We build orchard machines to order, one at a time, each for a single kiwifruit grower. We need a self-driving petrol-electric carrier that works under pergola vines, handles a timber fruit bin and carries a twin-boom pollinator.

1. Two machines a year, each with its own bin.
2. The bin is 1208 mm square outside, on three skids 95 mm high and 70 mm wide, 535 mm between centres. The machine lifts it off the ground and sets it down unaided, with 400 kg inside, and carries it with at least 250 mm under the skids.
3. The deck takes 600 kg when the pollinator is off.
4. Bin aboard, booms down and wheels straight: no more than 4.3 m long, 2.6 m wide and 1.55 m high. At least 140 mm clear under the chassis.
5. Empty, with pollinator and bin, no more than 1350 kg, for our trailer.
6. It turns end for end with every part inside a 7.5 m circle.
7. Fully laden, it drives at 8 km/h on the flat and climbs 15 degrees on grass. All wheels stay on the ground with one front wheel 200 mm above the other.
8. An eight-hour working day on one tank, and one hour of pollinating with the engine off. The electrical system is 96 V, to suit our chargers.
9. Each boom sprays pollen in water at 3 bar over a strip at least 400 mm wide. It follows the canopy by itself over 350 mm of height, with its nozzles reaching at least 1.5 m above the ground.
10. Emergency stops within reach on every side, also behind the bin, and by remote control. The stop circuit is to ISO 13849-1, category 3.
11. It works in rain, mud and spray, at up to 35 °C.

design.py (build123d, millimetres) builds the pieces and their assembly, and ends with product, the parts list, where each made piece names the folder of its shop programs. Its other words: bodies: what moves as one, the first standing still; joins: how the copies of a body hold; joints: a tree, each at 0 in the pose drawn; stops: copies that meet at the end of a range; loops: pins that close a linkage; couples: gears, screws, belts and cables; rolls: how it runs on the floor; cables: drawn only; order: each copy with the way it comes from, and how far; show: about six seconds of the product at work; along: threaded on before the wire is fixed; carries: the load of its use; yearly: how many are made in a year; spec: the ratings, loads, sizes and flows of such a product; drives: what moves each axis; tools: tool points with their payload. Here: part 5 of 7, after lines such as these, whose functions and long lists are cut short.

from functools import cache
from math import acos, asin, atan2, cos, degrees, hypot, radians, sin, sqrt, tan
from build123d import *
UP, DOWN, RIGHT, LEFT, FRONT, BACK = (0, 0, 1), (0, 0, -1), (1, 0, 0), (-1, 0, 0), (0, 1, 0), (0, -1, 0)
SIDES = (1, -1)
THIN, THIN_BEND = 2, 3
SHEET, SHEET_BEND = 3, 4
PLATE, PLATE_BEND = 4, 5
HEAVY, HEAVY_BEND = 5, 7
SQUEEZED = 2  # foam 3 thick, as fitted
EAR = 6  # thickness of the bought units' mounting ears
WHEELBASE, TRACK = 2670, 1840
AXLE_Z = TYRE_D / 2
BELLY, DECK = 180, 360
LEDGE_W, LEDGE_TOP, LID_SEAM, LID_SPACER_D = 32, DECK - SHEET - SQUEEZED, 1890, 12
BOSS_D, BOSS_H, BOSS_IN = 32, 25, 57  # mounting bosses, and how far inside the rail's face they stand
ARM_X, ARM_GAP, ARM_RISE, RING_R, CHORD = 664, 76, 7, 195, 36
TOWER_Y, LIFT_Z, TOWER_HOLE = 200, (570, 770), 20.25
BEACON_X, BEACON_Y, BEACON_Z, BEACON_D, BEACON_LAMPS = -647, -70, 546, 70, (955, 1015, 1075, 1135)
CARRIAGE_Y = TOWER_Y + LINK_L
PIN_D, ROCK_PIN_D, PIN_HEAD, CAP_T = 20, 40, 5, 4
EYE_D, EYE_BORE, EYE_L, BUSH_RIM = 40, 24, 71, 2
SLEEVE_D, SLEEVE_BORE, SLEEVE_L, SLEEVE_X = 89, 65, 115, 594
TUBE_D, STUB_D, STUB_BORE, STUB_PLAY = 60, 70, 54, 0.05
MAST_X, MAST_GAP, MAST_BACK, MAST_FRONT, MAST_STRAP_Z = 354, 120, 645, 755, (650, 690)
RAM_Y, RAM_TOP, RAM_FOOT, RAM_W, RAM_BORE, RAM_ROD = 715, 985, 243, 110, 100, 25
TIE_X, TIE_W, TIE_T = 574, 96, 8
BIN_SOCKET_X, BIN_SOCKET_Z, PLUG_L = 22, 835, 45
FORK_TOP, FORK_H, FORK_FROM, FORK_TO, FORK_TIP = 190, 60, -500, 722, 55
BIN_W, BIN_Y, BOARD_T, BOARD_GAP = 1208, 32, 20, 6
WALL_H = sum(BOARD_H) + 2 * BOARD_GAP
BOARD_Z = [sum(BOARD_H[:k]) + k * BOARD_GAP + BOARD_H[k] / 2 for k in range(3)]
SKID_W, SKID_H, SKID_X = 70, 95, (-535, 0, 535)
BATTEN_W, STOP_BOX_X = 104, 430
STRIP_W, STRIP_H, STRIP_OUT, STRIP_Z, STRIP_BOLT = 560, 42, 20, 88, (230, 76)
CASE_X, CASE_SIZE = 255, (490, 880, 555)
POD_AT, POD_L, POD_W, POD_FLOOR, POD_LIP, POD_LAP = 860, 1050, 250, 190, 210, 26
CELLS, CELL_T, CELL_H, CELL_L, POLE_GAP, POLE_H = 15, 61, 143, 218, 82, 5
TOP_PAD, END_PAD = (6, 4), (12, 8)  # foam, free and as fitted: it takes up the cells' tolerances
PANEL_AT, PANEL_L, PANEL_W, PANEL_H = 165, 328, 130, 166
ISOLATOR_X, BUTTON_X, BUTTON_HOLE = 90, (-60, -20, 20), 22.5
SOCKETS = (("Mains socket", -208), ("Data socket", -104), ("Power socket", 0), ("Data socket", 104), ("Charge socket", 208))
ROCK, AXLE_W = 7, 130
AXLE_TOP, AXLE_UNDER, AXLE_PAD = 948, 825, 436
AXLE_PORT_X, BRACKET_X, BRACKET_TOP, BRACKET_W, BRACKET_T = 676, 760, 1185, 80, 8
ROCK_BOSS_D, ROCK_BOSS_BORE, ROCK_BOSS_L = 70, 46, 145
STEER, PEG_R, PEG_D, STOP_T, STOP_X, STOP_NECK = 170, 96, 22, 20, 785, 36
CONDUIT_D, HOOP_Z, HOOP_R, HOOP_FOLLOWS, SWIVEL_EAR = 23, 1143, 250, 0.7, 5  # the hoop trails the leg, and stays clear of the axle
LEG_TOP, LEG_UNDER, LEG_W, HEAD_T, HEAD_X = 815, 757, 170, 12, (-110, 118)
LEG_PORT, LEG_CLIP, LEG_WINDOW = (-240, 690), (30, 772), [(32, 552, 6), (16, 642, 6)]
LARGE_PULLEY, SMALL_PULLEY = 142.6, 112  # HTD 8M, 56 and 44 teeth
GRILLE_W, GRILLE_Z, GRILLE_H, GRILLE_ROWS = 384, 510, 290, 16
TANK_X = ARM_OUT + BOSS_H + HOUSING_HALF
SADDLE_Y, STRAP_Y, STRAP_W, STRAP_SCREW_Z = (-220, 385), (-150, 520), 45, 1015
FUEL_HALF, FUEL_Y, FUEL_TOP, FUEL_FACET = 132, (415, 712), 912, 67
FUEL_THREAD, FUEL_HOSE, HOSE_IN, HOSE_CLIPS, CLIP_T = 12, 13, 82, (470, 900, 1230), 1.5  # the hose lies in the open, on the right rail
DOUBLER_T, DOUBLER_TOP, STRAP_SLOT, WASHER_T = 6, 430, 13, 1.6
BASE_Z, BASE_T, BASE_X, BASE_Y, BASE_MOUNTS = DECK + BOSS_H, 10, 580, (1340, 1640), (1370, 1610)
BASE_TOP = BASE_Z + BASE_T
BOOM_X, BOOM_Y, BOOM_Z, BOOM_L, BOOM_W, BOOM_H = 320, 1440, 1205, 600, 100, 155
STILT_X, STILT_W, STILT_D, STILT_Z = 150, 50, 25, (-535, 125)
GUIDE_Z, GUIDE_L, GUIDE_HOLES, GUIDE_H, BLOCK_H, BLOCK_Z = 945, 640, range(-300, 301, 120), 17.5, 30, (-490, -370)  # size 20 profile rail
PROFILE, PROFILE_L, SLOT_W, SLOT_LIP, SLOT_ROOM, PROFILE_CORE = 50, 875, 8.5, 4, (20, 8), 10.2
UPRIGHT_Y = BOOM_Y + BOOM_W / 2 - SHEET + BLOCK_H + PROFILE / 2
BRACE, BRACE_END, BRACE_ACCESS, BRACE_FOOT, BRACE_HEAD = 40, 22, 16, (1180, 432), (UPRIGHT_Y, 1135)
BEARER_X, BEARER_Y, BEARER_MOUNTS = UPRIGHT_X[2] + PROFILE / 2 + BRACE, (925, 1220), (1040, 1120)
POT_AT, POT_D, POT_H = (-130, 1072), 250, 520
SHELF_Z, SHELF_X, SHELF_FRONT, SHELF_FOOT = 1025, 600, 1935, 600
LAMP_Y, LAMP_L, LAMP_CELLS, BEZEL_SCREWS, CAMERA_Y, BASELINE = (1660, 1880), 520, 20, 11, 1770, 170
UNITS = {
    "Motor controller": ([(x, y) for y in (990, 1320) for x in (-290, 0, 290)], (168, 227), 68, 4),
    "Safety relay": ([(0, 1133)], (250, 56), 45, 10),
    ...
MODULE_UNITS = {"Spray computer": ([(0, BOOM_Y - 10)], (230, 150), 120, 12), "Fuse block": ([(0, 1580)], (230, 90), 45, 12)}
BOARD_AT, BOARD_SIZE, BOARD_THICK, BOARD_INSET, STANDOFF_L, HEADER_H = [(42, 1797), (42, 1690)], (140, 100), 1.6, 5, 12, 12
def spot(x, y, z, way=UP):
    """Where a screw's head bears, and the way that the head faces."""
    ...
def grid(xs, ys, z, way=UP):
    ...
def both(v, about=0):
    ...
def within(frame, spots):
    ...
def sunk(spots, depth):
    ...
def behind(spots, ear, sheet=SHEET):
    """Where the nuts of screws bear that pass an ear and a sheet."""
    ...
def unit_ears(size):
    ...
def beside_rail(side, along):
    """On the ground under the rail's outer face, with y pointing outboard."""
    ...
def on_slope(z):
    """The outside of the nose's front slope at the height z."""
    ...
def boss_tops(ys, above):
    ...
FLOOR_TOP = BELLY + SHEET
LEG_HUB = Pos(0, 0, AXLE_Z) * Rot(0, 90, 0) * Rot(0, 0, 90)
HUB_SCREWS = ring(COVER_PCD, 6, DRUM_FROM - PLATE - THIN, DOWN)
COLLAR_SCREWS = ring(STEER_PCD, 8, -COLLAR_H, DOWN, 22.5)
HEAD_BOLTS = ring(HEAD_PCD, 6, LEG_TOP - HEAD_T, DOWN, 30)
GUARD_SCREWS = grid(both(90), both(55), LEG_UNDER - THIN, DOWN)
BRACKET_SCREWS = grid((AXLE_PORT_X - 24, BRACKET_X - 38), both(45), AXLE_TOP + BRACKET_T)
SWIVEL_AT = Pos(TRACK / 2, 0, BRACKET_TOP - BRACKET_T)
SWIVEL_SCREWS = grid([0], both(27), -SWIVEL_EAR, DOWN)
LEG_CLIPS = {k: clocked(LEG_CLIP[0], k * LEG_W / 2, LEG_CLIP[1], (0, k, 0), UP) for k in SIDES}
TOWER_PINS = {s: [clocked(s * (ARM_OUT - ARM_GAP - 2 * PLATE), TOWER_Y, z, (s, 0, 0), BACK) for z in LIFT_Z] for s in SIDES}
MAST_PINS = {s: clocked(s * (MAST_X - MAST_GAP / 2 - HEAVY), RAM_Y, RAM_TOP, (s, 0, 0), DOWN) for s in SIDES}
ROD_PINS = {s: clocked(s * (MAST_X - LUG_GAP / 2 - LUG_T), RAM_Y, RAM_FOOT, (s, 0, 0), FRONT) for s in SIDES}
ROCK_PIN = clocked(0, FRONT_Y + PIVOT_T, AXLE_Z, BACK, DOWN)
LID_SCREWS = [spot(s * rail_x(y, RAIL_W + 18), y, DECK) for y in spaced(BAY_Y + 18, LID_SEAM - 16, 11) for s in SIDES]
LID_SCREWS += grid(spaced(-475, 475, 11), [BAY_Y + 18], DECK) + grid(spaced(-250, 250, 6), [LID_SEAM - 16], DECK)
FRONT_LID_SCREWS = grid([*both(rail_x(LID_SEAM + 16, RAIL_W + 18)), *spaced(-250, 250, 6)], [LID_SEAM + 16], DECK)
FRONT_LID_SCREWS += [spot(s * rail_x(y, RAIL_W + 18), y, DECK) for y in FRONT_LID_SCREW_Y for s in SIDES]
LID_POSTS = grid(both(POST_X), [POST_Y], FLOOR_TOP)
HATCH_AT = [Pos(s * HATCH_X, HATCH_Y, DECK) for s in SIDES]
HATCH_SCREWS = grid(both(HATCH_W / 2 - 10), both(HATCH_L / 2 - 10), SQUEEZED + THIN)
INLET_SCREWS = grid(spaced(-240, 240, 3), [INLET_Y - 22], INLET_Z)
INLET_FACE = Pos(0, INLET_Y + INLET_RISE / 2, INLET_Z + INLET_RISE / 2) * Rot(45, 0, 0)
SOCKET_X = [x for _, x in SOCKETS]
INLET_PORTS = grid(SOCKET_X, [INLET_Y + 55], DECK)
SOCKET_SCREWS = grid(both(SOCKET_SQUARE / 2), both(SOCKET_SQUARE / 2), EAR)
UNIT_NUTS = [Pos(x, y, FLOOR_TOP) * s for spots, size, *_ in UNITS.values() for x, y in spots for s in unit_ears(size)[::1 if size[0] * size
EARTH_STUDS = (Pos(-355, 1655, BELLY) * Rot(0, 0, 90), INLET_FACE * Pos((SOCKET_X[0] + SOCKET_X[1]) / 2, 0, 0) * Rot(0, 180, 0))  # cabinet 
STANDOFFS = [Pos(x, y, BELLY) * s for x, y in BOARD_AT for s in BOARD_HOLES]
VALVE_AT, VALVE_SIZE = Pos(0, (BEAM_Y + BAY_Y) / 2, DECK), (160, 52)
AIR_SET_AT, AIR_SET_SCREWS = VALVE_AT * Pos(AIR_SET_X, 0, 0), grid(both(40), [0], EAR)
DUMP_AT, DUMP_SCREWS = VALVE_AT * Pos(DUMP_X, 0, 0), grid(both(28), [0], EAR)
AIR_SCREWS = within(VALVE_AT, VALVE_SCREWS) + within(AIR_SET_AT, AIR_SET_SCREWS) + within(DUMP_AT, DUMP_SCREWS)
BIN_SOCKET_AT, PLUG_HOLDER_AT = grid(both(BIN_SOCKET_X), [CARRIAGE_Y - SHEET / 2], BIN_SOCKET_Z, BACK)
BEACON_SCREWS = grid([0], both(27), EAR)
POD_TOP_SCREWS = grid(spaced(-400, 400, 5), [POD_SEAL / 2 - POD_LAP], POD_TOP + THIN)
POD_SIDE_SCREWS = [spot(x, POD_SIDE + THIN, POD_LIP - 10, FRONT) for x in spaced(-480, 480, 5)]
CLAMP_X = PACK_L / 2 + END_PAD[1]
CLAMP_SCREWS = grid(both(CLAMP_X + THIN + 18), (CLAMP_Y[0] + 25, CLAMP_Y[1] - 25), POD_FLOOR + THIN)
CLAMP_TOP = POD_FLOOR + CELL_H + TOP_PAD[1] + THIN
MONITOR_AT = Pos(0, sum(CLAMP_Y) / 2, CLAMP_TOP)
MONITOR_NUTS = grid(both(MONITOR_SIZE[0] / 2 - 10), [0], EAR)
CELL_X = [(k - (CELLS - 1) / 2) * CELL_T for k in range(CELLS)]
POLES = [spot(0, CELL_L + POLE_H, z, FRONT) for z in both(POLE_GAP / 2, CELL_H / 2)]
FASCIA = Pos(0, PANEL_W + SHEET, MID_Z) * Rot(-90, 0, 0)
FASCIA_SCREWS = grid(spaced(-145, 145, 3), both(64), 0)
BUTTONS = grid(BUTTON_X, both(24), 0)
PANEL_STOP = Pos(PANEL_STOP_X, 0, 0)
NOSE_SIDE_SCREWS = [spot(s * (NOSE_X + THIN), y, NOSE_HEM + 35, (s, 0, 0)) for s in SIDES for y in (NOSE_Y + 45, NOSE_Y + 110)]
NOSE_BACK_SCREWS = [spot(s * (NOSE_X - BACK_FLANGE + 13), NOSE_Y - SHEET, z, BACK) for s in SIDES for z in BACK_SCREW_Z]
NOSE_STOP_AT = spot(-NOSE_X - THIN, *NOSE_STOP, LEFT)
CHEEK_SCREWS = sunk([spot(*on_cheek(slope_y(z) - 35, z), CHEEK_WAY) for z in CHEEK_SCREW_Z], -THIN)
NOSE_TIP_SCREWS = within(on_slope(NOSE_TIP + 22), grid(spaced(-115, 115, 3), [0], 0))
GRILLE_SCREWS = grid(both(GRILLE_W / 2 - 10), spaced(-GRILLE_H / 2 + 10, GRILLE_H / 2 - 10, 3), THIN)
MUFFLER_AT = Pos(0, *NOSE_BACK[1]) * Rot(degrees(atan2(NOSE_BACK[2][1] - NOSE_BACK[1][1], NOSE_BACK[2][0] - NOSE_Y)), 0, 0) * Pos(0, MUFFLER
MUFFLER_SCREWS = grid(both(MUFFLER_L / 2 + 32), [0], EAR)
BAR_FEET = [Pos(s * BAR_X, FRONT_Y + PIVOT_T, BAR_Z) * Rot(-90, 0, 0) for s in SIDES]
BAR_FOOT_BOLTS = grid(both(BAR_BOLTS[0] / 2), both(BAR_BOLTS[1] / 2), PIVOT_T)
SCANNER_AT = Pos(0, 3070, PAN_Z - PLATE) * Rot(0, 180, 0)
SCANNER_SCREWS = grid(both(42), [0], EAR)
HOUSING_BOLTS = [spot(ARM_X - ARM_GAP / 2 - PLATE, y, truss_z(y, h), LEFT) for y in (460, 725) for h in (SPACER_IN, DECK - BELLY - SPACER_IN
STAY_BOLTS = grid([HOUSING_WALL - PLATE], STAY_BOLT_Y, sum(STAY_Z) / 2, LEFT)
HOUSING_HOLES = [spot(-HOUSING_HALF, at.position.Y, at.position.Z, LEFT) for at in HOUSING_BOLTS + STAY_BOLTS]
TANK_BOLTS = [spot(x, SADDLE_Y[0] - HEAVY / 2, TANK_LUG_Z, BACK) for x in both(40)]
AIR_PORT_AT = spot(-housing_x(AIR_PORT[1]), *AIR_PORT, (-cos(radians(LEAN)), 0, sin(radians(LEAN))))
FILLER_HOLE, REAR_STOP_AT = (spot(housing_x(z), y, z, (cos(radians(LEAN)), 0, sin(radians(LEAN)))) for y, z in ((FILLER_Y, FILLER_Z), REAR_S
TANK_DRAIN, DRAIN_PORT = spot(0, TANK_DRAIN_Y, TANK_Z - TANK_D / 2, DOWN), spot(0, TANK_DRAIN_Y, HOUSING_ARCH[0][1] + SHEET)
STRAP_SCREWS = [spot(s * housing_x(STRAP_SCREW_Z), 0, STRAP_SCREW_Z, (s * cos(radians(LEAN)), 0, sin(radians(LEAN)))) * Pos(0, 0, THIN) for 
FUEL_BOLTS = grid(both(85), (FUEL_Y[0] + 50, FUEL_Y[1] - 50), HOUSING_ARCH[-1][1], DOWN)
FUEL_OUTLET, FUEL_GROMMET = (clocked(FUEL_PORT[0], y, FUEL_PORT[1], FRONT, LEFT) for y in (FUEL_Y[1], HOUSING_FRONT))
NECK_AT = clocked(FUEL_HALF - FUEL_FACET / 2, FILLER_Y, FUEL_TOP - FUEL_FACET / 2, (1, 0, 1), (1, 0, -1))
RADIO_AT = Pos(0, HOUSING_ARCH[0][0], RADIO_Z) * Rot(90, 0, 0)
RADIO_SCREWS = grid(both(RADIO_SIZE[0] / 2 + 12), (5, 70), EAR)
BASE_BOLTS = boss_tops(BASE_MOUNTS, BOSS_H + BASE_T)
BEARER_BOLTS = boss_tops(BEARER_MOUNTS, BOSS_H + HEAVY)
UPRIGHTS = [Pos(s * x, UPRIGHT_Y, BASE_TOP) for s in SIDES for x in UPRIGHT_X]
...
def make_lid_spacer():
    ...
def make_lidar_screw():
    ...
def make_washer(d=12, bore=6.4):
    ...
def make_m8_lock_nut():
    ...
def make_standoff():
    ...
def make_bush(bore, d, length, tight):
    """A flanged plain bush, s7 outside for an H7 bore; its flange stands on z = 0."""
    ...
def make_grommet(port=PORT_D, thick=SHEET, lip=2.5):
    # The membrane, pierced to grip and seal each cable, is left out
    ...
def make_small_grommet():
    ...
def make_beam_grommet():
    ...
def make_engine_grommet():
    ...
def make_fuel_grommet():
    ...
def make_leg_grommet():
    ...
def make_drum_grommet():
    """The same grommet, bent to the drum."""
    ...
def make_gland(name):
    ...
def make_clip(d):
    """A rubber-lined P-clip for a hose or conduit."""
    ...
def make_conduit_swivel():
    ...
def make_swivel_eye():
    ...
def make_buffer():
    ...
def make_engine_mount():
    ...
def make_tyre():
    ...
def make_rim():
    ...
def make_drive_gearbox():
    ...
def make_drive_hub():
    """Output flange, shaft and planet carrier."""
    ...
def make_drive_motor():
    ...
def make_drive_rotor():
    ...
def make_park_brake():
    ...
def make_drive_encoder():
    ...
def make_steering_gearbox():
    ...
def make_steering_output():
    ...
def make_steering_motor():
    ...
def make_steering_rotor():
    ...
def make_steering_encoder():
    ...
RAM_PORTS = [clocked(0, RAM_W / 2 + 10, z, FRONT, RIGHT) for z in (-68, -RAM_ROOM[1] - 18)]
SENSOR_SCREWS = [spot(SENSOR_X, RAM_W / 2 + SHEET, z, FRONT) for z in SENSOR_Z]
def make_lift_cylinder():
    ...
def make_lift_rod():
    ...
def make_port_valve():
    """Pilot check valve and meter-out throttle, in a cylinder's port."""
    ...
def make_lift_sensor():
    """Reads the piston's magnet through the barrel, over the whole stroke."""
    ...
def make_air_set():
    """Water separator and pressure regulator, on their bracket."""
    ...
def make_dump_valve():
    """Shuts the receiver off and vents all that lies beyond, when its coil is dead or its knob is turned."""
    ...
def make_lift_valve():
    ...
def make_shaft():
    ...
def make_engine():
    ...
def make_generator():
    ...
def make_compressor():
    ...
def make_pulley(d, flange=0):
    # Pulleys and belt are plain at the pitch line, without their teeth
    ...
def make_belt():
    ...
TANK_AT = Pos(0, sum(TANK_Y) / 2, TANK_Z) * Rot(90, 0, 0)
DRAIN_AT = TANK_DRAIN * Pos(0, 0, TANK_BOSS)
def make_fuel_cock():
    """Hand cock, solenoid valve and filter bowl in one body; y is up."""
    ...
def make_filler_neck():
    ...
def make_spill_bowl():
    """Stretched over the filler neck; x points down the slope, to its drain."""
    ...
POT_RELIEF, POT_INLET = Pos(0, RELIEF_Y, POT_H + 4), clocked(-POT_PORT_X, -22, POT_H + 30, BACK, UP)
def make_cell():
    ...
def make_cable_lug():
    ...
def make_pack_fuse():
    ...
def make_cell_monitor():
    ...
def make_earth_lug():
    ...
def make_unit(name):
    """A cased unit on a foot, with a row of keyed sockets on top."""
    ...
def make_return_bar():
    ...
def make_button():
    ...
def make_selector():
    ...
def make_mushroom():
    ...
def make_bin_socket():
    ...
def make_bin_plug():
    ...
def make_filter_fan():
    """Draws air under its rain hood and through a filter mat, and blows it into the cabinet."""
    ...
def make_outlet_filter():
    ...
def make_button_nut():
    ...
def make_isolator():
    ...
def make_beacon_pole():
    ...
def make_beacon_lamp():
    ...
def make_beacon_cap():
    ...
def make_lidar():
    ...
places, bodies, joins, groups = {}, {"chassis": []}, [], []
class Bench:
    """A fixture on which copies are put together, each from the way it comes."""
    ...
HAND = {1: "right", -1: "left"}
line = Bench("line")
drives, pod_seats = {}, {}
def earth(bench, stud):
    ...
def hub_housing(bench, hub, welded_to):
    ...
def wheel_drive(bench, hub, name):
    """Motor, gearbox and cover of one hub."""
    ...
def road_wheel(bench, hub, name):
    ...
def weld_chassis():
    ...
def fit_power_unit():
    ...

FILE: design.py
def fit_front_axle():
    line.drive("Buffer", boss_tops([WHEELBASE], BOSS_H), 30)
    axle = Bench("axle", "axle", Pos(0, WHEELBASE, 0))
    ends = {s: Rot(0, 0, 180 * (s < 0)) for s in SIDES}
    rear = axle.put("Axle face", Pos(0, (PLATE - AXLE_W) / 2, 0))
    boss = axle.put("Rock boss", spot(0, -ROCK_BOSS_L / 2, AXLE_Z, FRONT), FRONT, 200, [rear])
    lower, upper = (axle.put(piece, Pos(), FRONT, 200, [rear, boss]) for piece in ("Lower axle web", "Upper axle web"))
    front = axle.put("Axle face", Pos(0, (AXLE_W - PLATE) / 2, 0), FRONT, 50, [boss, lower, upper])
    for s in SIDES:  # the skins close the box last, so that the torch reaches the webs and the bump plates
        skin = Bench(f"{HAND[s]} axle bottom", "axle", axle.frame * ends[s])
        belly = skin.put("Axle bottom")
        bump = skin.put("Bump plate", weld=[belly])
        axle.fit(skin, DOWN, 300)
        joins.extend([*pair, "weld"] for pair in ((belly, rear), (belly, front), (belly, lower), (bump, rear), (bump, front)))
        roof = axle.put("Axle top", ends[s], UP, 200, [rear, front, upper], nuts=within(ends[s], behind(BRACKET_SCREWS, BRACKET_T)))
        kingpin = ends[s] * Pos(TRACK / 2, 0, 0)
        yoke = axle.put("Collar yoke", kingpin, DOWN, 50, [belly, rear, front])
        axle.put("Steering stop", kingpin, (s, 0, 0), 200, [yoke, rear, front])
        shroud = axle.put("Collar shroud", kingpin, UP, 150, [yoke, rear, front, roof])
        axle.put("Steering collar", kingpin * Pos(0, 0, AXLE_TOP), UP, 100, [shroud])
    axle.drive("Rock bush", [spot(0, s * ROCK_BOSS_L / 2, AXLE_Z, (0, s, 0)) for s in SIDES], 50, press=boss)
    axle.drive("Grommet", [Pos(x, 0, AXLE_TOP) for x in both(AXLE_PORT_X)], 20)
    line.fit(axle, UP, 900)
    line.pin("Rock pin", ROCK_PIN, "Rock pin cap")
    for s in SIDES:
        name, frame = f"{HAND[s]} leg", Pos(s * TRACK / 2, WHEELBASE, 0) * ends[s]
        top = frame * Pos(0, 0, AXLE_TOP)
        parts = [("Steering gearbox", top, "axle"), ("Steering output", top, name), ("Steering motor", top, "axle"), ("Steering rotor", top, f"{HAND[s]} steering rotor"), ("Steering encoder", top, "axle")]
        drives[name] = line.unit(parts, UP, 200)
        line.drive("Collar screw", within(top, COLLAR_SCREWS), body="axle")
        leg = Bench(name, name, frame)
        back = leg.put("Leg back", nuts=behind(within(LEG_HUB, HUB_SCREWS), THIN, PLATE))
        drum = hub_housing(leg, LEG_HUB, [back])
        rib = leg.put("Knee rib", Pos(), RIGHT, 350, [back])
        cheeks = [leg.put(piece, Pos(), (0, k, 0), 200, [back, drum, rib], nuts=behind([LEG_CLIPS[k]], 0, PLATE)) for k, piece in zip(SIDES, ("Front leg cheek", "Rear leg cheek"))]
        throat = leg.put("Leg throat", Pos(), RIGHT, 450, [*cheeks, drum, rib], nuts=behind(GUARD_SCREWS, THIN, PLATE))
        head = leg.put("Leg head", Pos(), UP, 50, [*cheeks, back, throat])
        leg.put("Steering peg", Pos(PEG_R, 0, LEG_TOP - HEAD_T), UP, 60, [head])
        leg.drive("Leg grommet", [spot(LEG_PORT[0], k * LEG_W / 2, LEG_PORT[1], (0, k, 0)) for k in SIDES], 20)
        leg.drive("Conduit clip", [LEG_CLIPS[-s]], 20)
        leg.drive("Cover screw", sunk([LEG_CLIPS[-s]], -CLIP_T))
        wheel_drive(leg, LEG_HUB, f"front {HAND[s]}")
        line.fit(leg, DOWN, 300)
        fitter = Bench(name, name, frame)
        fitter.steps = line.steps
        fitter.drive("M10 bolt", HEAD_BOLTS, 90, then=[(400, 0, 0)])
        guard = Bench(f"{HAND[s]} mudguard", name, frame * ends[s])
        guard.put("Mudguard rib", weld=[guard.put("Mudguard")])
        fitter.fit(guard, RIGHT, 350)
        fitter.drive("Cover screw", GUARD_SCREWS)
        road_wheel(fitter, LEG_HUB, f"front {HAND[s]}")
        mast = Bench(f"{HAND[s]} lidar bracket", "axle", Pos(0, WHEELBASE, 0) * ends[s])
        mast.put("Lidar bracket")
        if s > 0:
            mast.put("Lidar", Pos(TRACK / 2, 0, BRACKET_TOP), UP, 30)
            mast.drive("Lidar screw", [spot(TRACK / 2, 0, BRACKET_TOP - BRACKET_T, DOWN)], 20)
        mast.unit([("Conduit swivel", SWIVEL_AT), ("Swivel eye", SWIVEL_AT, f"{HAND[s]} hoop")], DOWN, 20)
        mast.drive("Cover screw", within(SWIVEL_AT, SWIVEL_SCREWS))
        line.fit(mast, UP, 300)
        line.drive("Long unit screw", within(mast.frame, BRACKET_SCREWS), body="axle")


def fit_electrics():
    for piece, (spots, *_) in UNITS.items():
        line.drive(piece, [Pos(x, y, FLOOR_TOP) for x, y in spots], 200)
    line.drive("Lock nut", UNIT_NUTS, 200)
    earth(line, EARTH_STUDS[0])
    line.drive("Relay board", [Pos(x, y, BELLY + STANDOFF_L) for x, y in BOARD_AT], 200)
    line.drive("Board screw", sunk(STANDOFFS, -STANDOFF_L - BOARD_THICK))
    line.drive("Lid post", LID_POSTS, 200)
    line.put("Deck gasket", Pos(0, 0, LEDGE_TOP), UP, 200)
    line.drive("Lid spacer", sunk(LID_SCREWS + FRONT_LID_SCREWS, SHEET + SQUEEZED), 10)
    hatch_screws = [h * s for h in HATCH_AT for s in HATCH_SCREWS]
    line.put("Deck lid", Pos(), UP, 200, nuts=behind(hatch_screws, THIN + SQUEEZED))
    line.drive("Cover screw", LID_SCREWS + sunk(LID_POSTS, FLOOR_TOP - DECK))
    line.drive("Hatch gasket", HATCH_AT, 20)
    line.drive("Lid spacer", sunk(hatch_screws, THIN + SQUEEZED), 10)
    line.drive("Filter fan", HATCH_AT, 20)
    line.drive("Cover screw", hatch_screws)
    for s in SIDES:
        pod = beside_rail(s, POD_AT)
        pack, out = Bench(f"{HAND[s]} battery", frame=pod), Plane(pod).y_dir
        pack.steps = line.steps
        cells = [Pos(x, 0, POD_FLOOR) for x in CELL_X]
        for at in cells:  # one at a time, into the tray
            pack.put("Cell", at, UP, 26, then=[(0, 300, 0)])
        clamp, monitor_nuts = Bench(f"{HAND[s]} cell clamp", frame=pod), within(MONITOR_AT, MONITOR_NUTS)
        strap = clamp.put("Cell clamp", studs=sunk(monitor_nuts, EAR + THIN))
        pads = [clamp.put("Cell end pad", Pos(k * (CLAMP_X - END_PAD[0] / 2), 0, 0), (-k, 0, 0), 20) for k in SIDES]
        pads.append(clamp.put("Cell pad", Pos(0, 0, CLAMP_TOP - THIN - TOP_PAD[0]), DOWN, 200))
        joins.extend([pad, strap, "glue"] for pad in pads)  # self-adhesive
        clamp.put("Cell monitor", MONITOR_AT, UP, 30)
        clamp.drive("Lock nut", monitor_nuts, 20)
        line.fit(clamp, UP, 21, [out * 300])
        pack.drive("Cover screw", CLAMP_SCREWS)
        face = lambda at, pole, along: at * Pos(along, 0, 0) * Pos(POLES[pole].position) * Rot(-90, 0, 0)
        links = [face(at, 1 - k % 2, CELL_T / 2) for k, at in enumerate(cells[:-1])]
        pack.drive("Pack fuse", links[:1], 50)
        pack.drive("Busbar", links[1:], 10, then=[(0, 0, 10), (0, 50, 0)])
        pack.drive("Cable lug", [face(cells[0], 0, 0) * Rot(0, 0, 180), face(cells[-1], 1, 0)], 10, then=[(0, 0, 10), (0, 50, 0)])
        pack.drive("M8 bolt", [at * p * Pos(0, 0, SHEET) for at in cells for p in POLES], 40)
        for gasket, way, seat in zip(("Pod top gasket", "Pod side gasket"), (UP, FRONT), pod_seats[s]):
            joins.append([pack.put(gasket, Pos(), way, 20), seat, "glue"])
        pack.drive("Lid spacer", sunk(POD_TOP_SCREWS + POD_SIDE_SCREWS, THIN + SQUEEZED), 10)
        cover = Bench(f"{HAND[s]} pod cover", frame=pod)
        joins.append([cover.put("Pod cover"), cover.put("Pod liner", way=BACK), "glue"])
        line.fit(cover, out + Vector(UP), 5, [out * 320])
        pack.drive("Cover screw", POD_TOP_SCREWS + POD_SIDE_SCREWS)
    fascia = Bench("fascia", frame=beside_rail(1, PANEL_AT) * FASCIA)
    isolator_screws = within(Pos(ISOLATOR_X, 0, 0), SOCKET_SCREWS)
    fascia.put("Fascia", nuts=behind(isolator_screws, EAR))
    fascia.drive("Green button", BUTTONS[1::2], 60)
    fascia.drive("Black button", BUTTONS[::2], 60)
    fascia.drive("Panel stop button", [PANEL_STOP], 60)
    fascia.drive("Button nut", behind([*BUTTONS, PANEL_STOP], 0), 60)
    fascia.put("Isolator", Pos(ISOLATOR_X, 0, 0), UP, 60)
    fascia.drive("Unit screw", isolator_screws)
    line.fit(fascia, Plane(fascia.frame).z_dir, 80)
    line.drive("Cover screw", within(fascia.frame, FASCIA_SCREWS))


def fit_bin_lift():
    line.put("Lift valve", VALVE_AT, UP, 50)
    line.put("Air set", AIR_SET_AT, UP, 50)
    line.put("Dump valve", DUMP_AT, UP, 50)
    line.drive("Unit screw", AIR_SCREWS)
    for s in SIDES:
        top, barrel = Pos(s * MAST_X, RAM_Y, RAM_TOP), f"{HAND[s]} barrel"
        drives[f"{HAND[s]} ram"] = line.unit([("Lift cylinder", top, barrel), ("Lift rod", Pos(s * MAST_X, RAM_Y, RAM_FOOT), f"{HAND[s]} rod")], UP, 200)
        line.put("Lift sensor", top, FRONT, 20, body=barrel)
        line.drive("Carriage screw", within(top, SENSOR_SCREWS), body=barrel)
        line.drive("Port valve", within(top, RAM_PORTS), 20, barrel)
        line.pin("Rod pin", ROD_PINS[s])
    lift = Bench("lift", "carriage")
    tubes, inner = [], {}
    for s in SIDES:
        mast = Bench(f"{HAND[s]} mast", "carriage", Pos(s * MAST_X, 0, 0))
        fork = mast.put("Fork", Pos(0, 0, FORK_TOP - FORK_H / 2))
        mast.put("Heel plate", Pos(0, MAST_BACK, FORK_TOP - FORK_H / 2), FRONT, 120, [fork])
        inner[s], outer = (mast.put("Mast cheek", Pos(k * (MAST_GAP + HEAVY) / 2, 0, 0), (k, 0, 0), 50, [fork]) for k in (-s, s))
        for k, cheek in ((-s, inner[s]), (s, outer)):
            mast.put("Mast boss", spot(k * MAST_GAP / 2, RAM_Y, RAM_TOP, (-k, 0, 0)), UP, 60, [cheek])
        mast.keeper("Mast pin", mast.frame.inverse() * MAST_PINS[s], inner[s], "Mast keeper")
        mast.put("Mast back", Pos(0, MAST_BACK, 0), BACK, 50, [fork, inner[s], outer])
        mast.put("Mast strap", Pos(), FRONT, 100, [inner[s], outer])
        stubs = [mast.put("Lift stub", spot(s * (STUB_X - MAST_X), CARRIAGE_Y, z, (s, 0, 0)), (s, 0, 0), 50, [outer]) for z in LIFT_Z]
        mast.put("Stub tie", Pos(s * (TIE_X - MAST_X), 0, 0), (s, 0, 0), 160, stubs)
        lift.fit(mast, (s, 0, 0), 100)
        tubes = tubes or [lift.put("Cross tube", spot(0, CARRIAGE_Y, z, RIGHT), LEFT, 50) for z in LIFT_Z]
    joins.extend([tube, cheek, "weld"] for tube in tubes for cheek in inner.values())
    lift.put("Socket tab", Pos(0, CARRIAGE_Y, BIN_SOCKET_Z), UP, 50, tubes[1:])
    lift.unit([("Bin socket", BIN_SOCKET_AT), ("Bin plug", BIN_SOCKET_AT)], BACK, 40)
    lift.unit([("Plug holder", PLUG_HOLDER_AT), ("Bridging plug", PLUG_HOLDER_AT)], BACK, 40)
    lift.drive("Button nut", behind([BIN_SOCKET_AT, PLUG_HOLDER_AT], 0), 40)
    for s in SIDES:
        for level, z in zip(("lower", "upper"), LIFT_Z):
            name = f"{HAND[s]} {level} arm"
            lift.drive("Sleeve shim", [spot(s * (STUB_X + STUB_SHOULDER), CARRIAGE_Y, z, (s, 0, 0))], 150)
            arm = Bench(name, name)
            web = arm.put("Lift arm", Pos(s * ARM_X, TOWER_Y, z))
            eye = arm.put("Arm eye", spot(s * ARM_X - EYE_L / 2, TOWER_Y, z, RIGHT), RIGHT, 100, [web])
            sleeve = arm.put("Arm sleeve", spot(s * SLEEVE_X, CARRIAGE_Y, z, (s, 0, 0)), FRONT, 100, [web])
            arm.drive("Eye bush", [spot(s * ARM_X + k * EYE_L / 2, TOWER_Y, z, (k, 0, 0)) for k in SIDES], 40, press=eye)
            arm.drive("Sleeve bush", [spot(s * (SLEEVE_X + SLEEVE_L / 2) + k * SLEEVE_L / 2, CARRIAGE_Y, z, (k, 0, 0)) for k in SIDES], 50, press=sleeve)
            lift.fit(arm, (s, 0, 0), 150)
    line.fit(lift, UP, 305, [(0, -65, 0), (0, 0, 800)])  # it is lowered behind the cylinders until the forks' ends pass under them
    for s in SIDES:
        for at in TOWER_PINS[s]:
            line.pin("Tower pin", at)
        line.pin("Mast pin", MAST_PINS[s], body="carriage")
    beacon = Pos(BEACON_X, BEACON_Y, BEACON_Z)
    tower = [(piece, Pos(BEACON_X, BEACON_Y, z)) for piece, z in zip(("Green lamp", "Amber lamp", "Red lamp", "Beacon cap"), BEACON_LAMPS)]
    line.unit([("Beacon pole", beacon), *tower], UP, 100)
    line.drive("Unit screw", within(beacon, BEACON_SCREWS), 250, then=[(-600, 0, 0)])


def fit_tanks():
    frame = Pos(TANK_X, 0, 0)
    housing = Bench("tank housing", frame=frame)
    outer_nuts, inner_nuts = (behind([Pos(0, y, 0) * at for y in STRAP_Y], THIN) for at in STRAP_SCREWS)
    inner = housing.put("Inner housing side", nuts=inner_nuts)
    arch = housing.put("Housing arch", Pos(), RIGHT, 400, [inner], nuts=behind(within(RADIO_AT, RADIO_SCREWS), EAR))
    front = housing.put("Housing front", Pos(), RIGHT, 400, [inner, arch])
    housing.put("Housing doubler", Pos(), RIGHT, 400, [inner, arch, front])
    housing.put("Stay pad", Pos(), RIGHT, 400, [inner, arch])
    saddles = [housing.put("Tank saddle", Pos(0, y, 0), RIGHT, 400, [inner]) for y in SADDLE_Y]
    housing.put("Outer housing side", Pos(), RIGHT, 50, [arch, front, *saddles], nuts=outer_nuts)
    for at in within(frame.inverse(), sunk(HOUSING_BOLTS, 2 * PLATE + ARM_GAP + BOSS_H)):
        housing.put("Housing foot", at, LEFT, 50, [inner])
    housing.drive("Grommet", [AIR_PORT_AT], 20)
    housing.drive("Small grommet", [FUEL_GROMMET, DRAIN_PORT], 20)
    housing.drive("Panel stop button", [REAR_STOP_AT], 60)
    housing.drive("Button nut", behind([REAR_STOP_AT], 0), 60)
    line.fit(housing, RIGHT, 400)
    line.drive("Housing bolt", HOUSING_BOLTS)
    line.drive("Stay bolt", STAY_BOLTS)
    inside = within(frame, behind(HOUSING_HOLES, SHEET, DOUBLER_T))
    line.drive("M8 washer", inside, 50, then=[(0, 0, 1000)])
    line.drive("M8 lock nut", sunk(inside, -WASHER_T), 50, then=[(0, 0, 1000)])
    fuel = Bench("fuel tank", frame=frame)
    back = fuel.put("Fuel tank back")
    wrap = fuel.put("Fuel tank wrap", Pos(), RIGHT, 50, [back])
    end = fuel.put("Fuel tank front", Pos(0, FUEL_Y[1], 0), FRONT, 50, [wrap, back])
    fuel.put("Outlet boss", behind([FUEL_OUTLET], 0)[0], BACK, 400, [end])
    fuel.put("Fuel tank end", Pos(0, FUEL_Y[0] + SHEET, 0), BACK, 50, [wrap, back])
    for at in sunk(FUEL_BOLTS, SHEET + BOSS_H):
        fuel.put("Tank foot", at, DOWN, 50, [wrap])
    neck = fuel.put("Filler neck", NECK_AT, (1, 0, 1), 50, [wrap])
    fuel.drive("Spill bowl", [NECK_AT], 40, press=neck)
    line.fit(fuel, UP, 60, [(-6, 0, 0), (0, 0, 840)])
    line.drive("M8 bolt", within(frame, FUEL_BOLTS))
    line.drive("Fuel cock", [frame * FUEL_OUTLET], 70, then=[(300, 0, 0)])
    line.drive("Fuel cap", [frame * NECK_AT], 120)
    receiver = Bench("air receiver", frame=frame)
    receiver.put("Air tank", TANK_AT)
    receiver.drive("Drain valve", [DRAIN_AT], 20)
    line.fit(receiver, UP, 300)
    line.drive("M8 bolt", within(frame, TANK_BOLTS), 200)
    for y in STRAP_Y:
        line.put("Tank strap", frame * Pos(0, y, 0), UP, 250)
        line.drive("Cover screw", within(frame * Pos(0, y, 0), STRAP_SCREWS))
    line.unit([("Radio", frame * RADIO_AT), ("Radio lid", frame * RADIO_AT)], BACK, 50)
    line.drive("Unit screw", within(frame * RADIO_AT, RADIO_SCREWS))


def fit_nose():
    nose = Bench("nose cover")
    grille_screws, muffler_screws = within(on_slope(GRILLE_Z), GRILLE_SCREWS), within(MUFFLER_AT, MUFFLER_SCREWS)
    spine = nose.put("Nose spine", nuts=behind(grille_screws, THIN) + behind(muffler_screws, EAR))
    for s in SIDES:
        side = nose.put(f"{HAND[s].title()} nose side", Pos(), (s, 0, 0), 100, [spine], nuts=[at for at in behind(NOSE_BACK_SCREWS, SHEET, THIN) if s * at.position.X > 0])
        screws = [at for at in on_both_sides(CHEEK_SCREWS) if s * at.position.X > 0]
        nose.put(f"{HAND[s].title()} nose cheek", Pos(), (s, 1, 0.5), 100, [spine, side], nuts=behind(screws, 0, THIN))
        nose.drive("Cover screw", screws)
    nose.drive("Panel stop button", [NOSE_STOP_AT], 60)
    nose.drive("Button nut", behind([NOSE_STOP_AT], 0, THIN), 60)
    nose.drive("Grille", [on_slope(GRILLE_Z)], 20)
    nose.drive("Cover screw", grille_screws)
    line.fit(nose, UP, 900)
    line.drive("Cover screw", NOSE_SIDE_SCREWS + NOSE_TIP_SCREWS)
    line.drive("Muffler", [MUFFLER_AT], 60)
    line.drive("Unit screw", muffler_screws)
    line.put("Nose back", Pos(), BACK, 120)
    line.drive("Cover screw", NOSE_BACK_SCREWS)
    line.drive("Scanner", [SCANNER_AT], 30)
    line.drive("Unit screw", within(SCANNER_AT, SCANNER_SCREWS))
    bar = Bench("bull bar")
    tube = bar.put("Bull bar")
    for at in BAR_FEET:
        bar.put("Bar foot", at, BACK, 50, [tube])
    line.fit(bar, FRONT, 250, [(0, 0, -110), (0, 400, 0)])
    line.drive("Short M10 bolt", [f * b for f in BAR_FEET for b in BAR_FOOT_BOLTS])
    inlet = Bench("connection panel")
    slope = inlet.put("Connection panel", nuts=behind([INLET_FACE * Pos(x, 0, 0) * s for x in SOCKET_X for s in SOCKET_SCREWS], EAR), studs=EARTH_STUDS[1:])
    inlet.put("Panel back", Pos(), FRONT, 50, [slope])
    earth(inlet, EARTH_STUDS[1])
    lid = Bench("front lid")
    lid.put("Front lid", nuts=behind(INLET_SCREWS, SHEET + SQUEEZED))
    lid.drive("Grommet", INLET_PORTS, 20)
    lid.put("Panel gasket", Pos(), UP, 40)
    lid.drive("Lid spacer", sunk(INLET_SCREWS, SHEET + SQUEEZED), 10)
    lid.fit(inlet, UP, 200)
    lid.drive("Cover screw", INLET_SCREWS)
    for piece, x in SOCKETS:
        lid.drive(piece, [INLET_FACE * Pos(x, 0, 0)], 40)
        lid.drive("Unit screw", within(INLET_FACE * Pos(x, 0, 0), SOCKET_SCREWS))
    line.fit(lid, UP, 15, [(0, -50, 0), (0, 0, 200)])
    line.drive("Cover screw", FRONT_LID_SCREWS)

def fit_pollinator():
    module = Bench("pollinator")
    slot_nuts = lambda screws: [module.put("Slot nut", at, UP, PROFILE_L) for at in sorted(sunk(screws, SHEET + SLOT_LIP), key=lambda at: at.position.Z)]
    module.put("Module base")
    for piece, (spots, *_) in MODULE_UNITS.items():
        module.put(piece, Pos(*spots[0], BASE_TOP), UP, 100)
    module.drive("Unit screw", MODULE_UNIT_SCREWS)
    posts = [2, 5]
    for stage in (posts, [0, 1, 3, 4]):
        module.drive("Upright", [UPRIGHTS[k] for k in stage], 30)
        module.drive("Upright bolt", [UPRIGHT_BOLTS[k] for k in stage])
        if stage == posts:
            slot_nuts(on_both_sides(GUSSET_SCREWS))
            for s in SIDES:
                module.put(f"{HAND[s].title()} gusset", Pos(), UP, 900)
            module.drive("Cover screw", on_both_sides(GUSSET_FOOT_SCREWS))
            module.drive("Slot screw", on_both_sides(GUSSET_SCREWS))
    brace_heads = on_both_sides([spot(BEARER_X - BRACE + SHEET, *BRACE_HEAD, RIGHT)])
    slot_nuts(on_both_sides(KNEE_SCREWS) + SHELF_SCREWS + brace_heads)
    for s in SIDES:
        module.put(f"{HAND[s].title()} shelf knee", Pos(), FRONT, 50, nuts=[at for at in behind(on_both_sides(KNEE_TOP_SCREWS), SHEET) if s * at.position.X > 0])
    module.drive("Slot screw", on_both_sides(KNEE_SCREWS))
    module.put("Light shelf", Pos(), FRONT, 450, nuts=behind(SHELF_UNIT_SCREWS, EAR))
    module.drive("Slot screw", SHELF_SCREWS)
    module.drive("Cover screw", on_both_sides(KNEE_TOP_SCREWS))
    module.drive("Camera", CAMERA_AT, 30)
    for at in LAMP_AT:
        joins.append([*module.unit([("Light bar", at), ("Light lens", at)], UP, 130), "glue"])  # sealed by the lamp's maker
    module.drive("Grommet", [Pos(0, CAMERA_Y, SHELF_Z)], 20)
    module.drive("Unit screw", SHELF_UNIT_SCREWS)
    for s in SIDES:
        for x in both(STILT_X, s * BOOM_X):
            rail = Pos(x, UPRIGHT_Y - PROFILE / 2, GUIDE_Z)
            module.put("Nut strip", rail * Pos(0, SLOT_LIP, 0), UP, 700)
            module.unit([("Guide rail", rail), *(("Guide block", Pos(x, UPRIGHT_Y - PROFILE / 2 - BLOCK_H, BOOM_Z + z), f"{HAND[s]} boom") for z in BLOCK_Z)], BACK, 50)
            module.drive("Guide screw", [rail * spot(0, 8.5 - GUIDE_H, z, BACK) for z in GUIDE_HOLES])
    for s, at in zip(SIDES, ACTUATOR_AT):
        drives[f"{HAND[s]} boom"] = module.unit([("Boom actuator", at), ("Boom rod", Pos(s * BOOM_X, BOOM_Y, BOOM_Z), f"{HAND[s]} boom")], UP, 100)
        module.drive("Unit screw", within(at, unit_ears(ACTUATOR_FOOT)))
    for s in SIDES:
        name, frame = f"{HAND[s]} boom", Pos(s * BOOM_X, BOOM_Y, BOOM_Z)
        boom, head = Bench(name, name, frame), Bench(f"{name} head", name, frame)
        front = boom.put("Boom face", Pos(0, (BOOM_W - SHEET) / 2, 0), nuts=behind(CAP_SCREWS[:3], THIN))
        for x in both(STILT_X):
            boom.put("Boom stilt", Pos(x, BOOM_W / 2 - SHEET, 0), BACK, 50, [front])
        floor = boom.put("Boom floor", Pos(), BACK, 50, [front], nuts=behind(CHAIN_SCREWS, THIN) * (s > 0))
        boom.put("Boom face", Pos(0, (SHEET - BOOM_W) / 2, 0), BACK, 50, [floor], nuts=behind(CAP_SCREWS[3:], THIN) + behind(within(JUNCTION_AT, JUNCTION_SCREWS), EAR))
        boom.drive("Junction box", [JUNCTION_AT], 20)
        boom.drive("Unit screw", within(JUNCTION_AT, JUNCTION_SCREWS))
        if s > 0:
            boom.put("Chain guard", Pos(), BACK, 60)
            boom.drive("Cover screw", CHAIN_SCREWS)
        module.fit(boom, BACK, 300)
        module.drive("Carriage screw", [frame * Pos(x, BOOM_W / 2 - SHEET, z) * b for x in both(STILT_X) for z in BLOCK_Z for b in BLOCK_SCREWS], body=name)
        module.drive("Short M10 bolt", [frame * Pos(0, 0, SHEET)], body=name)
        under = Pos(0, 0, BOOM_H - THIN)
        feed_inboard = under * Rot(0, 0, 180 * (s < 0))
        head.put("Manifold", feed_inboard)
        head.drive("Hose tail", [feed_inboard * MANIFOLD_FEED], 20)
        head.drive("Manifold plug", within(under, MANIFOLD_ENDS), 20)
        head.drive("Spray valve", SPRAY_VALVES, 25)
        head.put("Boom cap", Pos(), UP, 50)
        head.drive("Nozzle", grid(NOZZLE_X, [0], BOOM_H), 20)
        module.fit(head, UP, 120)
        module.drive("Cover screw", within(frame, CAP_SCREWS), body=name)
    line.fit(module, UP, 800)
    line.drive("M10 bolt", BASE_BOLTS[:2], then=[(0, -100, 0), (0, 0, 1000)])
    for s, at in zip(SIDES, BASE_BOLTS[2:]):
        line.drive("M10 bolt", [at], then=[(s * 700, 0, 0)])
    pot = Pos(*POT_AT, BASE_Z + HEAVY)
    line.put("Pot bearer", Pos(), UP, 200, nuts=behind(within(pot, POT_SCREWS), EAR, HEAVY))
    line.drive("Short M10 bolt", BEARER_BOLTS)
    for s in SIDES:
        middle = (s * (BEARER_X - BRACE / 2), *((a + b) / 2 for a, b in zip(BRACE_FOOT, BRACE_HEAD)))
        line.put("Brace", Location(Plane(middle, (-s, 0, 0), (0, *(b - a for a, b in zip(BRACE_FOOT, BRACE_HEAD))))), BACK, 150)
    line.drive("Slot screw", brace_heads, 50)
    brace_feet = on_both_sides([spot(BEARER_X - SHEET, *BRACE_FOOT, LEFT)])
    line.drive("Brace screw", brace_feet, 100, then=[(0, 0, 1000)])
    line.drive("Brace nut", behind(brace_feet, SHEET, HEAVY), 20)
    line.put("Pollen pot", pot, UP, 200)
    line.drive("Unit screw", within(pot, POT_SCREWS))
    line.drive("Relief valve", [pot * POT_RELIEF], 20)
    line.drive("Pot valve", [pot * POT_INLET], 20)


def fit_bin():
    crate = Bench("bin", "carriage", Pos(0, BIN_Y, FORK_TOP + BOARD_T))
    turns = [Pos(), Rot(0, 0, 180)]
    for k in range(4):
        crate.put("Bin post", Rot(0, 0, 90 * k))
    for kind, levels, screws, way in (("side", ("Bottom", "Middle", "Top"), SIDE_SCREWS, Vector(RIGHT)), ("end", ("Bottom", "Green", "Top"), END_SCREWS, Vector(BACK))):
        for s, turn in zip(SIDES, turns):
            for level, spots in zip(levels, screws):
                crate.put(f"{level} {kind} board", turn, way * s, 50)
                crate.drive("Bin screw", within(turn, spots))
    slats = [crate.put("Floor slat", Pos(0, y, 0), DOWN, 50) for y in SLAT_Y]
    crate.drive("Bin screw", [Pos(0, y, 0) * s for y in SLAT_Y for s in SLAT_SCREWS])
    for x in SKID_X:
        crate.put("Skid", Pos(x, 0, -BOARD_T), DOWN, 50)
    crate.drive("Bin screw", [Pos(0, y, 0) * s for y in SLAT_Y for s in SKID_SCREWS])
    for piece, y in zip(("Stop batten", "Batten"), BATTEN_Y):
        crate.put(piece, Pos(0, y, WALL_H), UP, 50)
        crate.drive("Bin screw", within(Pos(0, y, WALL_H), BATTEN_SCREWS))
    for s in SIDES:
        crate.put("Card strip", Pos(0, -BIN_W / 2, BOARD_Z[1] + s * STRIP_Z) * Rot(0, 180 * (s < 0), 0), BACK, 50)
        box = Pos(s * STOP_BOX_X, BATTEN_Y[0], WALL_H + BOARD_T)
        crate.unit([("Stop box", box), ("Stop button", box)], UP, 30)
        crate.drive("Stop box screw", within(box, STOP_BOX_SCREWS))
    crate.drive("Strip screw", STRIP_SCREWS)
    inside = behind(STRIP_SCREWS, THIN, BOARD_T)
    crate.drive("Washer", inside, 200, then=[(0, 0, 500)])
    crate.drive("Lock nut", sunk(inside, -WASHER_T), 200, then=[(0, 0, 500)])
    line.fit(crate, BACK, 1400)
    joins.extend([slat, f"Fork-{k}", "rests"] for slat in slats[1:] for k in (1, 2))
    for x in both(CASE_X):
        case = line.put("Supply case", crate.frame * Pos(x, 0, 0), UP, 700, body="carriage")
        joins.extend([case, slat, "rests"] for slat in slats[1:-1])


for stage in (weld_chassis, fit_power_unit, fit_front_axle, fit_electrics, fit_bin_lift, fit_tanks, fit_nose, fit_pollinator, fit_bin):
    stage()


def copies(name, piece):
    return [at * piece for at in places[name]]


if __name__ == "__main__":
    assembly = Compound(children=[
        *copies("Cross beam", make_cross_beam()),  # Cross beam
        *copies("Clinch nut", make_clinch_nut()),  # Clinch nut
        *copies("Beam cap", make_beam_cap()),  # Beam cap
        *copies("Beam wall", make_beam_wall()),  # Beam wall
        *copies("Right rail", make_right_rail()),  # Right rail
        *copies("Left rail", make_left_rail()),  # Left rail
        *copies("Rail wall", make_rail_wall()),  # Rail wall
        *copies("Cabinet floor", make_cabinet_floor()),  # Cabinet floor
        *copies("Stud", make_stud()),  # Stud
        *copies("Bulkhead", make_bulkhead()),  # Bulkhead
        *copies("Deck ledge", make_deck_ledge()),  # Deck ledge
        *copies("Rear pivot plate", make_rear_pivot_plate()),  # Rear pivot plate
        *copies("Front plate", make_front_plate()),  # Front plate
        *copies("Nose pan", make_nose_pan()),  # Nose pan
        *copies("Corner gusset", make_corner_gusset()),  # Corner gusset
        *copies("Mount boss", make_mount_boss()),  # Mount boss
        *copies("Buffer seat", make_buffer_seat()),  # Buffer seat
        *copies("Ram lug", make_ram_lug()),  # Ram lug
        *copies("Pin keeper", make_pin_keeper()),  # Pin keeper
        *copies("Inner arm plate", make_inner_arm_plate()),  # Inner arm plate
        *copies("Hub drum", make_hub_drum()),  # Hub drum
        *copies("Motor plate", make_motor_plate()),  # Motor plate
        *copies("Lower arm strip", make_lower_arm_strip()),  # Lower arm strip
        *copies("Arm strip", make_arm_strip()),  # Arm strip
        *copies("Tower strip", make_tower_strip()),  # Tower strip
        *copies("Housing stay", make_housing_stay()),  # Housing stay
        *copies("Arm spacer", make_arm_spacer()),  # Arm spacer
        *copies("Outer arm plate", make_outer_arm_plate()),  # Outer arm plate
        *copies("Pod tray", make_pod_tray()),  # Pod tray
        *copies("Cell stop", make_cell_stop()),  # Cell stop
        *copies("Beacon plate", make_beacon_plate()),  # Beacon plate
        *copies("Panel box", make_panel_box()),  # Panel box
        *copies("Panel plate", make_panel_plate()),  # Panel plate
        *copies("Grommet", make_grommet()),  # Grommet
        *copies("Small grommet", make_small_grommet()),  # Small grommet
        *copies("Gland", make_gland("Gland")),  # Gland
        *copies("Small gland", make_gland("Small gland")),  # Small gland
        *copies("Large gland", make_gland("Large gland")),  # Large gland
        *copies("Medium gland", make_gland("Medium gland")),  # Medium gland
        *copies("Outlet filter", make_outlet_filter()),  # Outlet filter
        *copies("Hose clip", make_clip(FUEL_HOSE)),  # Hose clip
        *copies("Beam grommet", make_beam_grommet()),  # Beam grommet
        *copies("Standoff", make_standoff()),  # Standoff
        *copies("Drum grommet", make_drum_grommet()),  # Drum grommet
        *copies("Drive gearbox", make_drive_gearbox()),  # Drive gearbox
        *copies("Drive hub", make_drive_hub()),  # Drive hub
        *copies("Drive motor", make_drive_motor()),  # Drive motor
        *copies("Drive rotor", make_drive_rotor()),  # Drive rotor
        *copies("Park brake", make_park_brake()),  # Park brake
        *copies("Drive encoder", make_drive_encoder()),  # Drive encoder
        *copies("M10 bolt", make_screw("M10 bolt")),  # M10 bolt
        *copies("Hub cover", make_hub_cover()),  # Hub cover
        *copies("Cover screw", make_screw("Cover screw")),  # Cover screw
        *copies("Rim", make_rim()),  # Rim
        *copies("Tyre", make_tyre()),  # Tyre
        *copies("Wheel bolt", make_screw("Wheel bolt")),  # Wheel bolt
        *copies("Engine mount", make_engine_mount()),  # Engine mount
        *copies("Power plate", make_power_plate()),  # Power plate
        *copies("Power rib", make_power_rib()),  # Power rib
        *copies("Face plate", make_face_plate()),  # Face plate
        *copies("Engine grommet", make_engine_grommet()),  # Engine grommet
        *copies("Fuel grommet", make_fuel_grommet()),  # Fuel grommet
        *copies("Short M10 bolt", make_screw("Short M10 bolt")),  # Short M10 bolt
        *copies("Generator", make_generator()),  # Generator
        *copies("Generator shaft", make_shaft()),  # Generator shaft
        *copies("M8 bolt", make_screw("M8 bolt")),  # M8 bolt
        *copies("Compressor", make_compressor()),  # Compressor
        *copies("Compressor shaft", make_shaft()),  # Compressor shaft
        *copies("Engine", make_engine()),  # Engine
        *copies("Engine shaft", make_shaft()),  # Engine shaft
        *copies("Large pulley", make_pulley(LARGE_PULLEY)),  # Large pulley
        *copies("Pin cap", make_pin_cap()),  # Pin cap
        *copies("Small pulley", make_pulley(SMALL_PULLEY, 5)),  # Small pulley
        *copies("Belt", make_belt()),  # Belt
        *copies("Draw bolt", make_screw("Draw bolt")),  # Draw bolt
        *copies("Belt guard", make_belt_guard()),  # Belt guard
        *copies("Guard front", make_guard_front()),  # Guard front
        *copies("Buffer", make_buffer()),  # Buffer
        *copies("Axle face", make_axle_face()),  # Axle face
        *copies("Lower axle web", make_lower_axle_web()),  # Lower axle web
        *copies("Upper axle web", make_upper_axle_web()),  # Upper axle web
        *copies("Axle bottom", make_axle_bottom()),  # Axle bottom
        *copies("Axle top", make_axle_top()),  # Axle top
        *copies("Bump plate", make_bump_plate()),  # Bump plate
        *copies("Rock boss", make_rock_boss()),  # Rock boss
        *copies("Collar yoke", make_collar_yoke()),  # Collar yoke
        *copies("Collar shroud", make_collar_shroud()),  # Collar shroud
        *copies("Steering stop", make_steering_stop()),  # Steering stop
        *copies("Steering collar", make_steering_collar()),  # Steering collar
        *copies("Rock bush", make_bush(ROCK_PIN_D, ROCK_BOSS_BORE, 40, 0.06)),  # Rock bush
        *copies("Rock pin", make_rock_pin()),  # Rock pin
        *copies("Rock pin cap", make_rock_pin_cap()),  # Rock pin cap
        *copies("Steering gearbox", make_steering_gearbox()),  # Steering gearbox
        *copies("Steering output", make_steering_output()),  # Steering output
        *copies("Steering motor", make_steering_motor()),  # Steering motor
        *copies("Steering rotor", make_steering_rotor()),  # Steering rotor
        *copies("Steering encoder", make_steering_encoder()),  # Steering encoder
        *copies("Collar screw", make_screw("Collar screw")),  # Collar screw
        *copies("Leg back", make_leg_back()),  # Leg back
        *copies("Front leg cheek", make_front_leg_cheek()),  # Front leg cheek
        *copies("Rear leg cheek", make_rear_leg_cheek()),  # Rear leg cheek
        *copies("Knee rib", make_knee_rib()),  # Knee rib
        *copies("Leg throat", make_leg_throat()),  # Leg throat
        *copies("Leg head", make_leg_head()),  # Leg head
        *copies("Steering peg", make_steering_peg()),  # Steering peg
        *copies("Leg grommet", make_leg_grommet()),  # Leg grommet
        *copies("Mudguard", make_mudguard()),  # Mudguard
        *copies("Mudguard rib", make_mudguard_rib()),  # Mudguard rib
        *copies("Conduit clip", make_clip(CONDUIT_D)),  # Conduit clip
        *copies("Conduit swivel", make_conduit_swivel()),  # Conduit swivel
        *copies("Swivel eye", make_swivel_eye()),  # Swivel eye
        *copies("Lidar bracket", make_lidar_bracket()),  # Lidar bracket
        *copies("Lidar", make_lidar()),  # Lidar
        *copies("Lidar screw", make_lidar_screw()),  # Lidar screw
        *copies("Long unit screw", make_screw("Long unit screw")),  # Long unit screw
        *copies("Motor controller", make_unit("Motor controller")),  # Motor controller
        *copies("Computer", make_unit("Computer")),  # Computer
        *copies("Converter 24 V", make_unit("Converter 24 V")),  # Converter 24 V
        *copies("Converter 12 V", make_unit("Converter 12 V")),  # Converter 12 V
        *copies("Inverter", make_unit("Inverter")),  # Inverter
        *copies("Ethernet switch", make_unit("Ethernet switch")),  # Ethernet switch
        *copies("Main contactor", make_unit("Main contactor")),  # Main contactor
        *copies("Main fuse", make_unit("Main fuse")),  # Main fuse
        *copies("Generator controller", make_unit("Generator controller")),  # Generator controller
        *copies("Fuse bar", make_unit("Fuse bar")),  # Fuse bar
        *copies("Return bar", make_return_bar()),  # Return bar
        *copies("Module converter", make_unit("Module converter")),  # Module converter
        *copies("Charge contactor", make_unit("Charge contactor")),  # Charge contactor
        *copies("Safety relay", make_unit("Safety relay")),  # Safety relay
        *copies("Supply relay", make_unit("Supply relay")),  # Supply relay
        *copies("Precharge relay", make_unit("Precharge relay")),  # Precharge relay
        *copies("Lock nut", make_lock_nut()),  # Lock nut
        *copies("Earth lug", make_earth_lug()),  # Earth lug
        *copies("Relay board", make_relay_board()),  # Relay board
        *copies("Board screw", make_screw("Board screw")),  # Board screw
        *copies("Deck gasket", make_deck_gasket()),  # Deck gasket
        *copies("Lid spacer", make_lid_spacer()),  # Lid spacer
        *copies("Deck lid", make_deck_lid()),  # Deck lid
        *copies("Lid post", make_lid_post()),  # Lid post
        *copies("Front lid", make_front_lid()),  # Front lid
        *copies("Hatch gasket", make_hatch_gasket()),  # Hatch gasket
        *copies("Filter fan", make_filter_fan()),  # Filter fan
        *copies("Cell", make_cell()),  # Cell
        *copies("Pack fuse", make_pack_fuse()),  # Pack fuse
        *copies("Busbar", make_busbar()),  # Busbar
        *copies("Cable lug", make_cable_lug()),  # Cable lug
        *copies("Cell pad", make_cell_pad()),  # Cell pad
        *copies("Cell end pad", make_cell_end_pad()),  # Cell end pad
        *copies("Cell clamp", make_cell_clamp()),  # Cell clamp
        *copies("Cell monitor", make_cell_monitor()),  # Cell monitor
        *copies("Pod cover", make_pod_cover()),  # Pod cover
        *copies("Pod liner", make_pod_liner()),  # Pod liner
        *copies("Pod top gasket", make_pod_top_gasket()),  # Pod top gasket
        *copies("Pod side gasket", make_pod_side_gasket()),  # Pod side gasket
        *copies("Fascia", make_fascia()),  # Fascia
        *copies("Green button", make_button()),  # Green button
        *copies("Black button", make_selector()),  # Black button
        *copies("Panel stop button", make_mushroom()),  # Panel stop button
        *copies("Button nut", make_button_nut()),  # Button nut
        *copies("Isolator", make_isolator()),  # Isolator
        *copies("Unit screw", make_screw("Unit screw")),  # Unit screw
        *copies("Lift valve", make_lift_valve()),  # Lift valve
        *copies("Air set", make_air_set()),  # Air set
        *copies("Dump valve", make_dump_valve()),  # Dump valve
        *copies("Lift cylinder", make_lift_cylinder()),  # Lift cylinder
        *copies("Lift rod", make_lift_rod()),  # Lift rod
        *copies("Port valve", make_port_valve()),  # Port valve
        *copies("Lift sensor", make_lift_sensor()),  # Lift sensor
        *copies("Rod pin", make_rod_pin()),  # Rod pin
        *copies("Fork", make_fork()),  # Fork
        *copies("Heel plate", make_heel_plate()),  # Heel plate
        *copies("Mast cheek", make_mast_cheek()),  # Mast cheek
        *copies("Mast boss", make_mast_boss()),  # Mast boss
        *copies("Mast keeper", make_pin_keeper()),  # Mast keeper
        *copies("Mast back", make_mast_back()),  # Mast back
        *copies("Mast strap", make_mast_strap()),  # Mast strap
        *copies("Lift stub", make_lift_stub()),  # Lift stub
        *copies("Sleeve shim", make_sleeve_shim()),  # Sleeve shim
        *copies("Stub tie", make_stub_tie()),  # Stub tie
        *copies("Cross tube", make_cross_tube()),  # Cross tube
        *copies("Socket tab", make_socket_tab()),  # Socket tab
        *copies("Bin socket", make_bin_socket()),  # Bin socket
        *copies("Bin plug", make_bin_plug()),  # Bin plug
        *copies("Plug holder", make_bin_socket()),  # Plug holder
        *copies("Bridging plug", make_bin_plug()),  # Bridging plug
        *copies("Lift arm", make_lift_arm()),  # Lift arm
        *copies("Arm eye", make_arm_eye()),  # Arm eye
        *copies("Arm sleeve", make_arm_sleeve()),  # Arm sleeve
        *copies("Eye bush", make_bush(PIN_D, EYE_BORE, 25, 0.05)),  # Eye bush
        *copies("Sleeve bush", make_bush(TUBE_D, SLEEVE_BORE, 40, 0.07)),  # Sleeve bush
        *copies("Tower pin", make_tower_pin()),  # Tower pin
        *copies("Mast pin", make_mast_pin()),  # Mast pin
        *copies("Beacon pole", make_beacon_pole()),  # Beacon pole
        *copies("Green lamp", make_beacon_lamp()),  # Green lamp
        *copies("Amber lamp", make_beacon_lamp()),  # Amber lamp
        *copies("Red lamp", make_beacon_lamp()),  # Red lamp
        *copies("Beacon cap", make_beacon_cap()),  # Beacon cap
        *copies("Inner housing side", make_inner_housing_side()),  # Inner housing side
        *copies("Housing arch", make_housing_arch()),  # Housing arch
        *copies("Housing front", make_housing_front()),  # Housing front
        *copies("Housing doubler", make_housing_doubler()),  # Housing doubler
        *copies("Stay pad", make_stay_pad()),  # Stay pad
        *copies("Housing foot", make_housing_foot()),  # Housing foot
        *copies("Tank saddle", make_tank_saddle()),  # Tank saddle
        *copies("Outer housing side", make_outer_housing_side()),  # Outer housing side
        *copies("Tank foot", make_tank_foot()),  # Tank foot
        *copies("Housing bolt", make_screw("Housing bolt")),  # Housing bolt
        *copies("Stay bolt", make_screw("Stay bolt")),  # Stay bolt
        *copies("M8 washer", make_washer(16, 8.4)),  # M8 washer
        *copies("M8 lock nut", make_m8_lock_nut()),  # M8 lock nut
        *copies("Fuel tank back", make_fuel_tank_back()),  # Fuel tank back
        *copies("Fuel tank wrap", make_fuel_tank_wrap()),  # Fuel tank wrap
        *copies("Fuel tank end", make_fuel_tank_end()),  # Fuel tank end
        *copies("Fuel tank front", make_fuel_tank_front()),  # Fuel tank front
        *copies("Outlet boss", make_outlet_boss()),  # Outlet boss
        *copies("Filler neck", make_filler_neck()),  # Filler neck
        *copies("Spill bowl", make_spill_bowl()),  # Spill bowl
        *copies("Fuel cock", make_fuel_cock()),  # Fuel cock
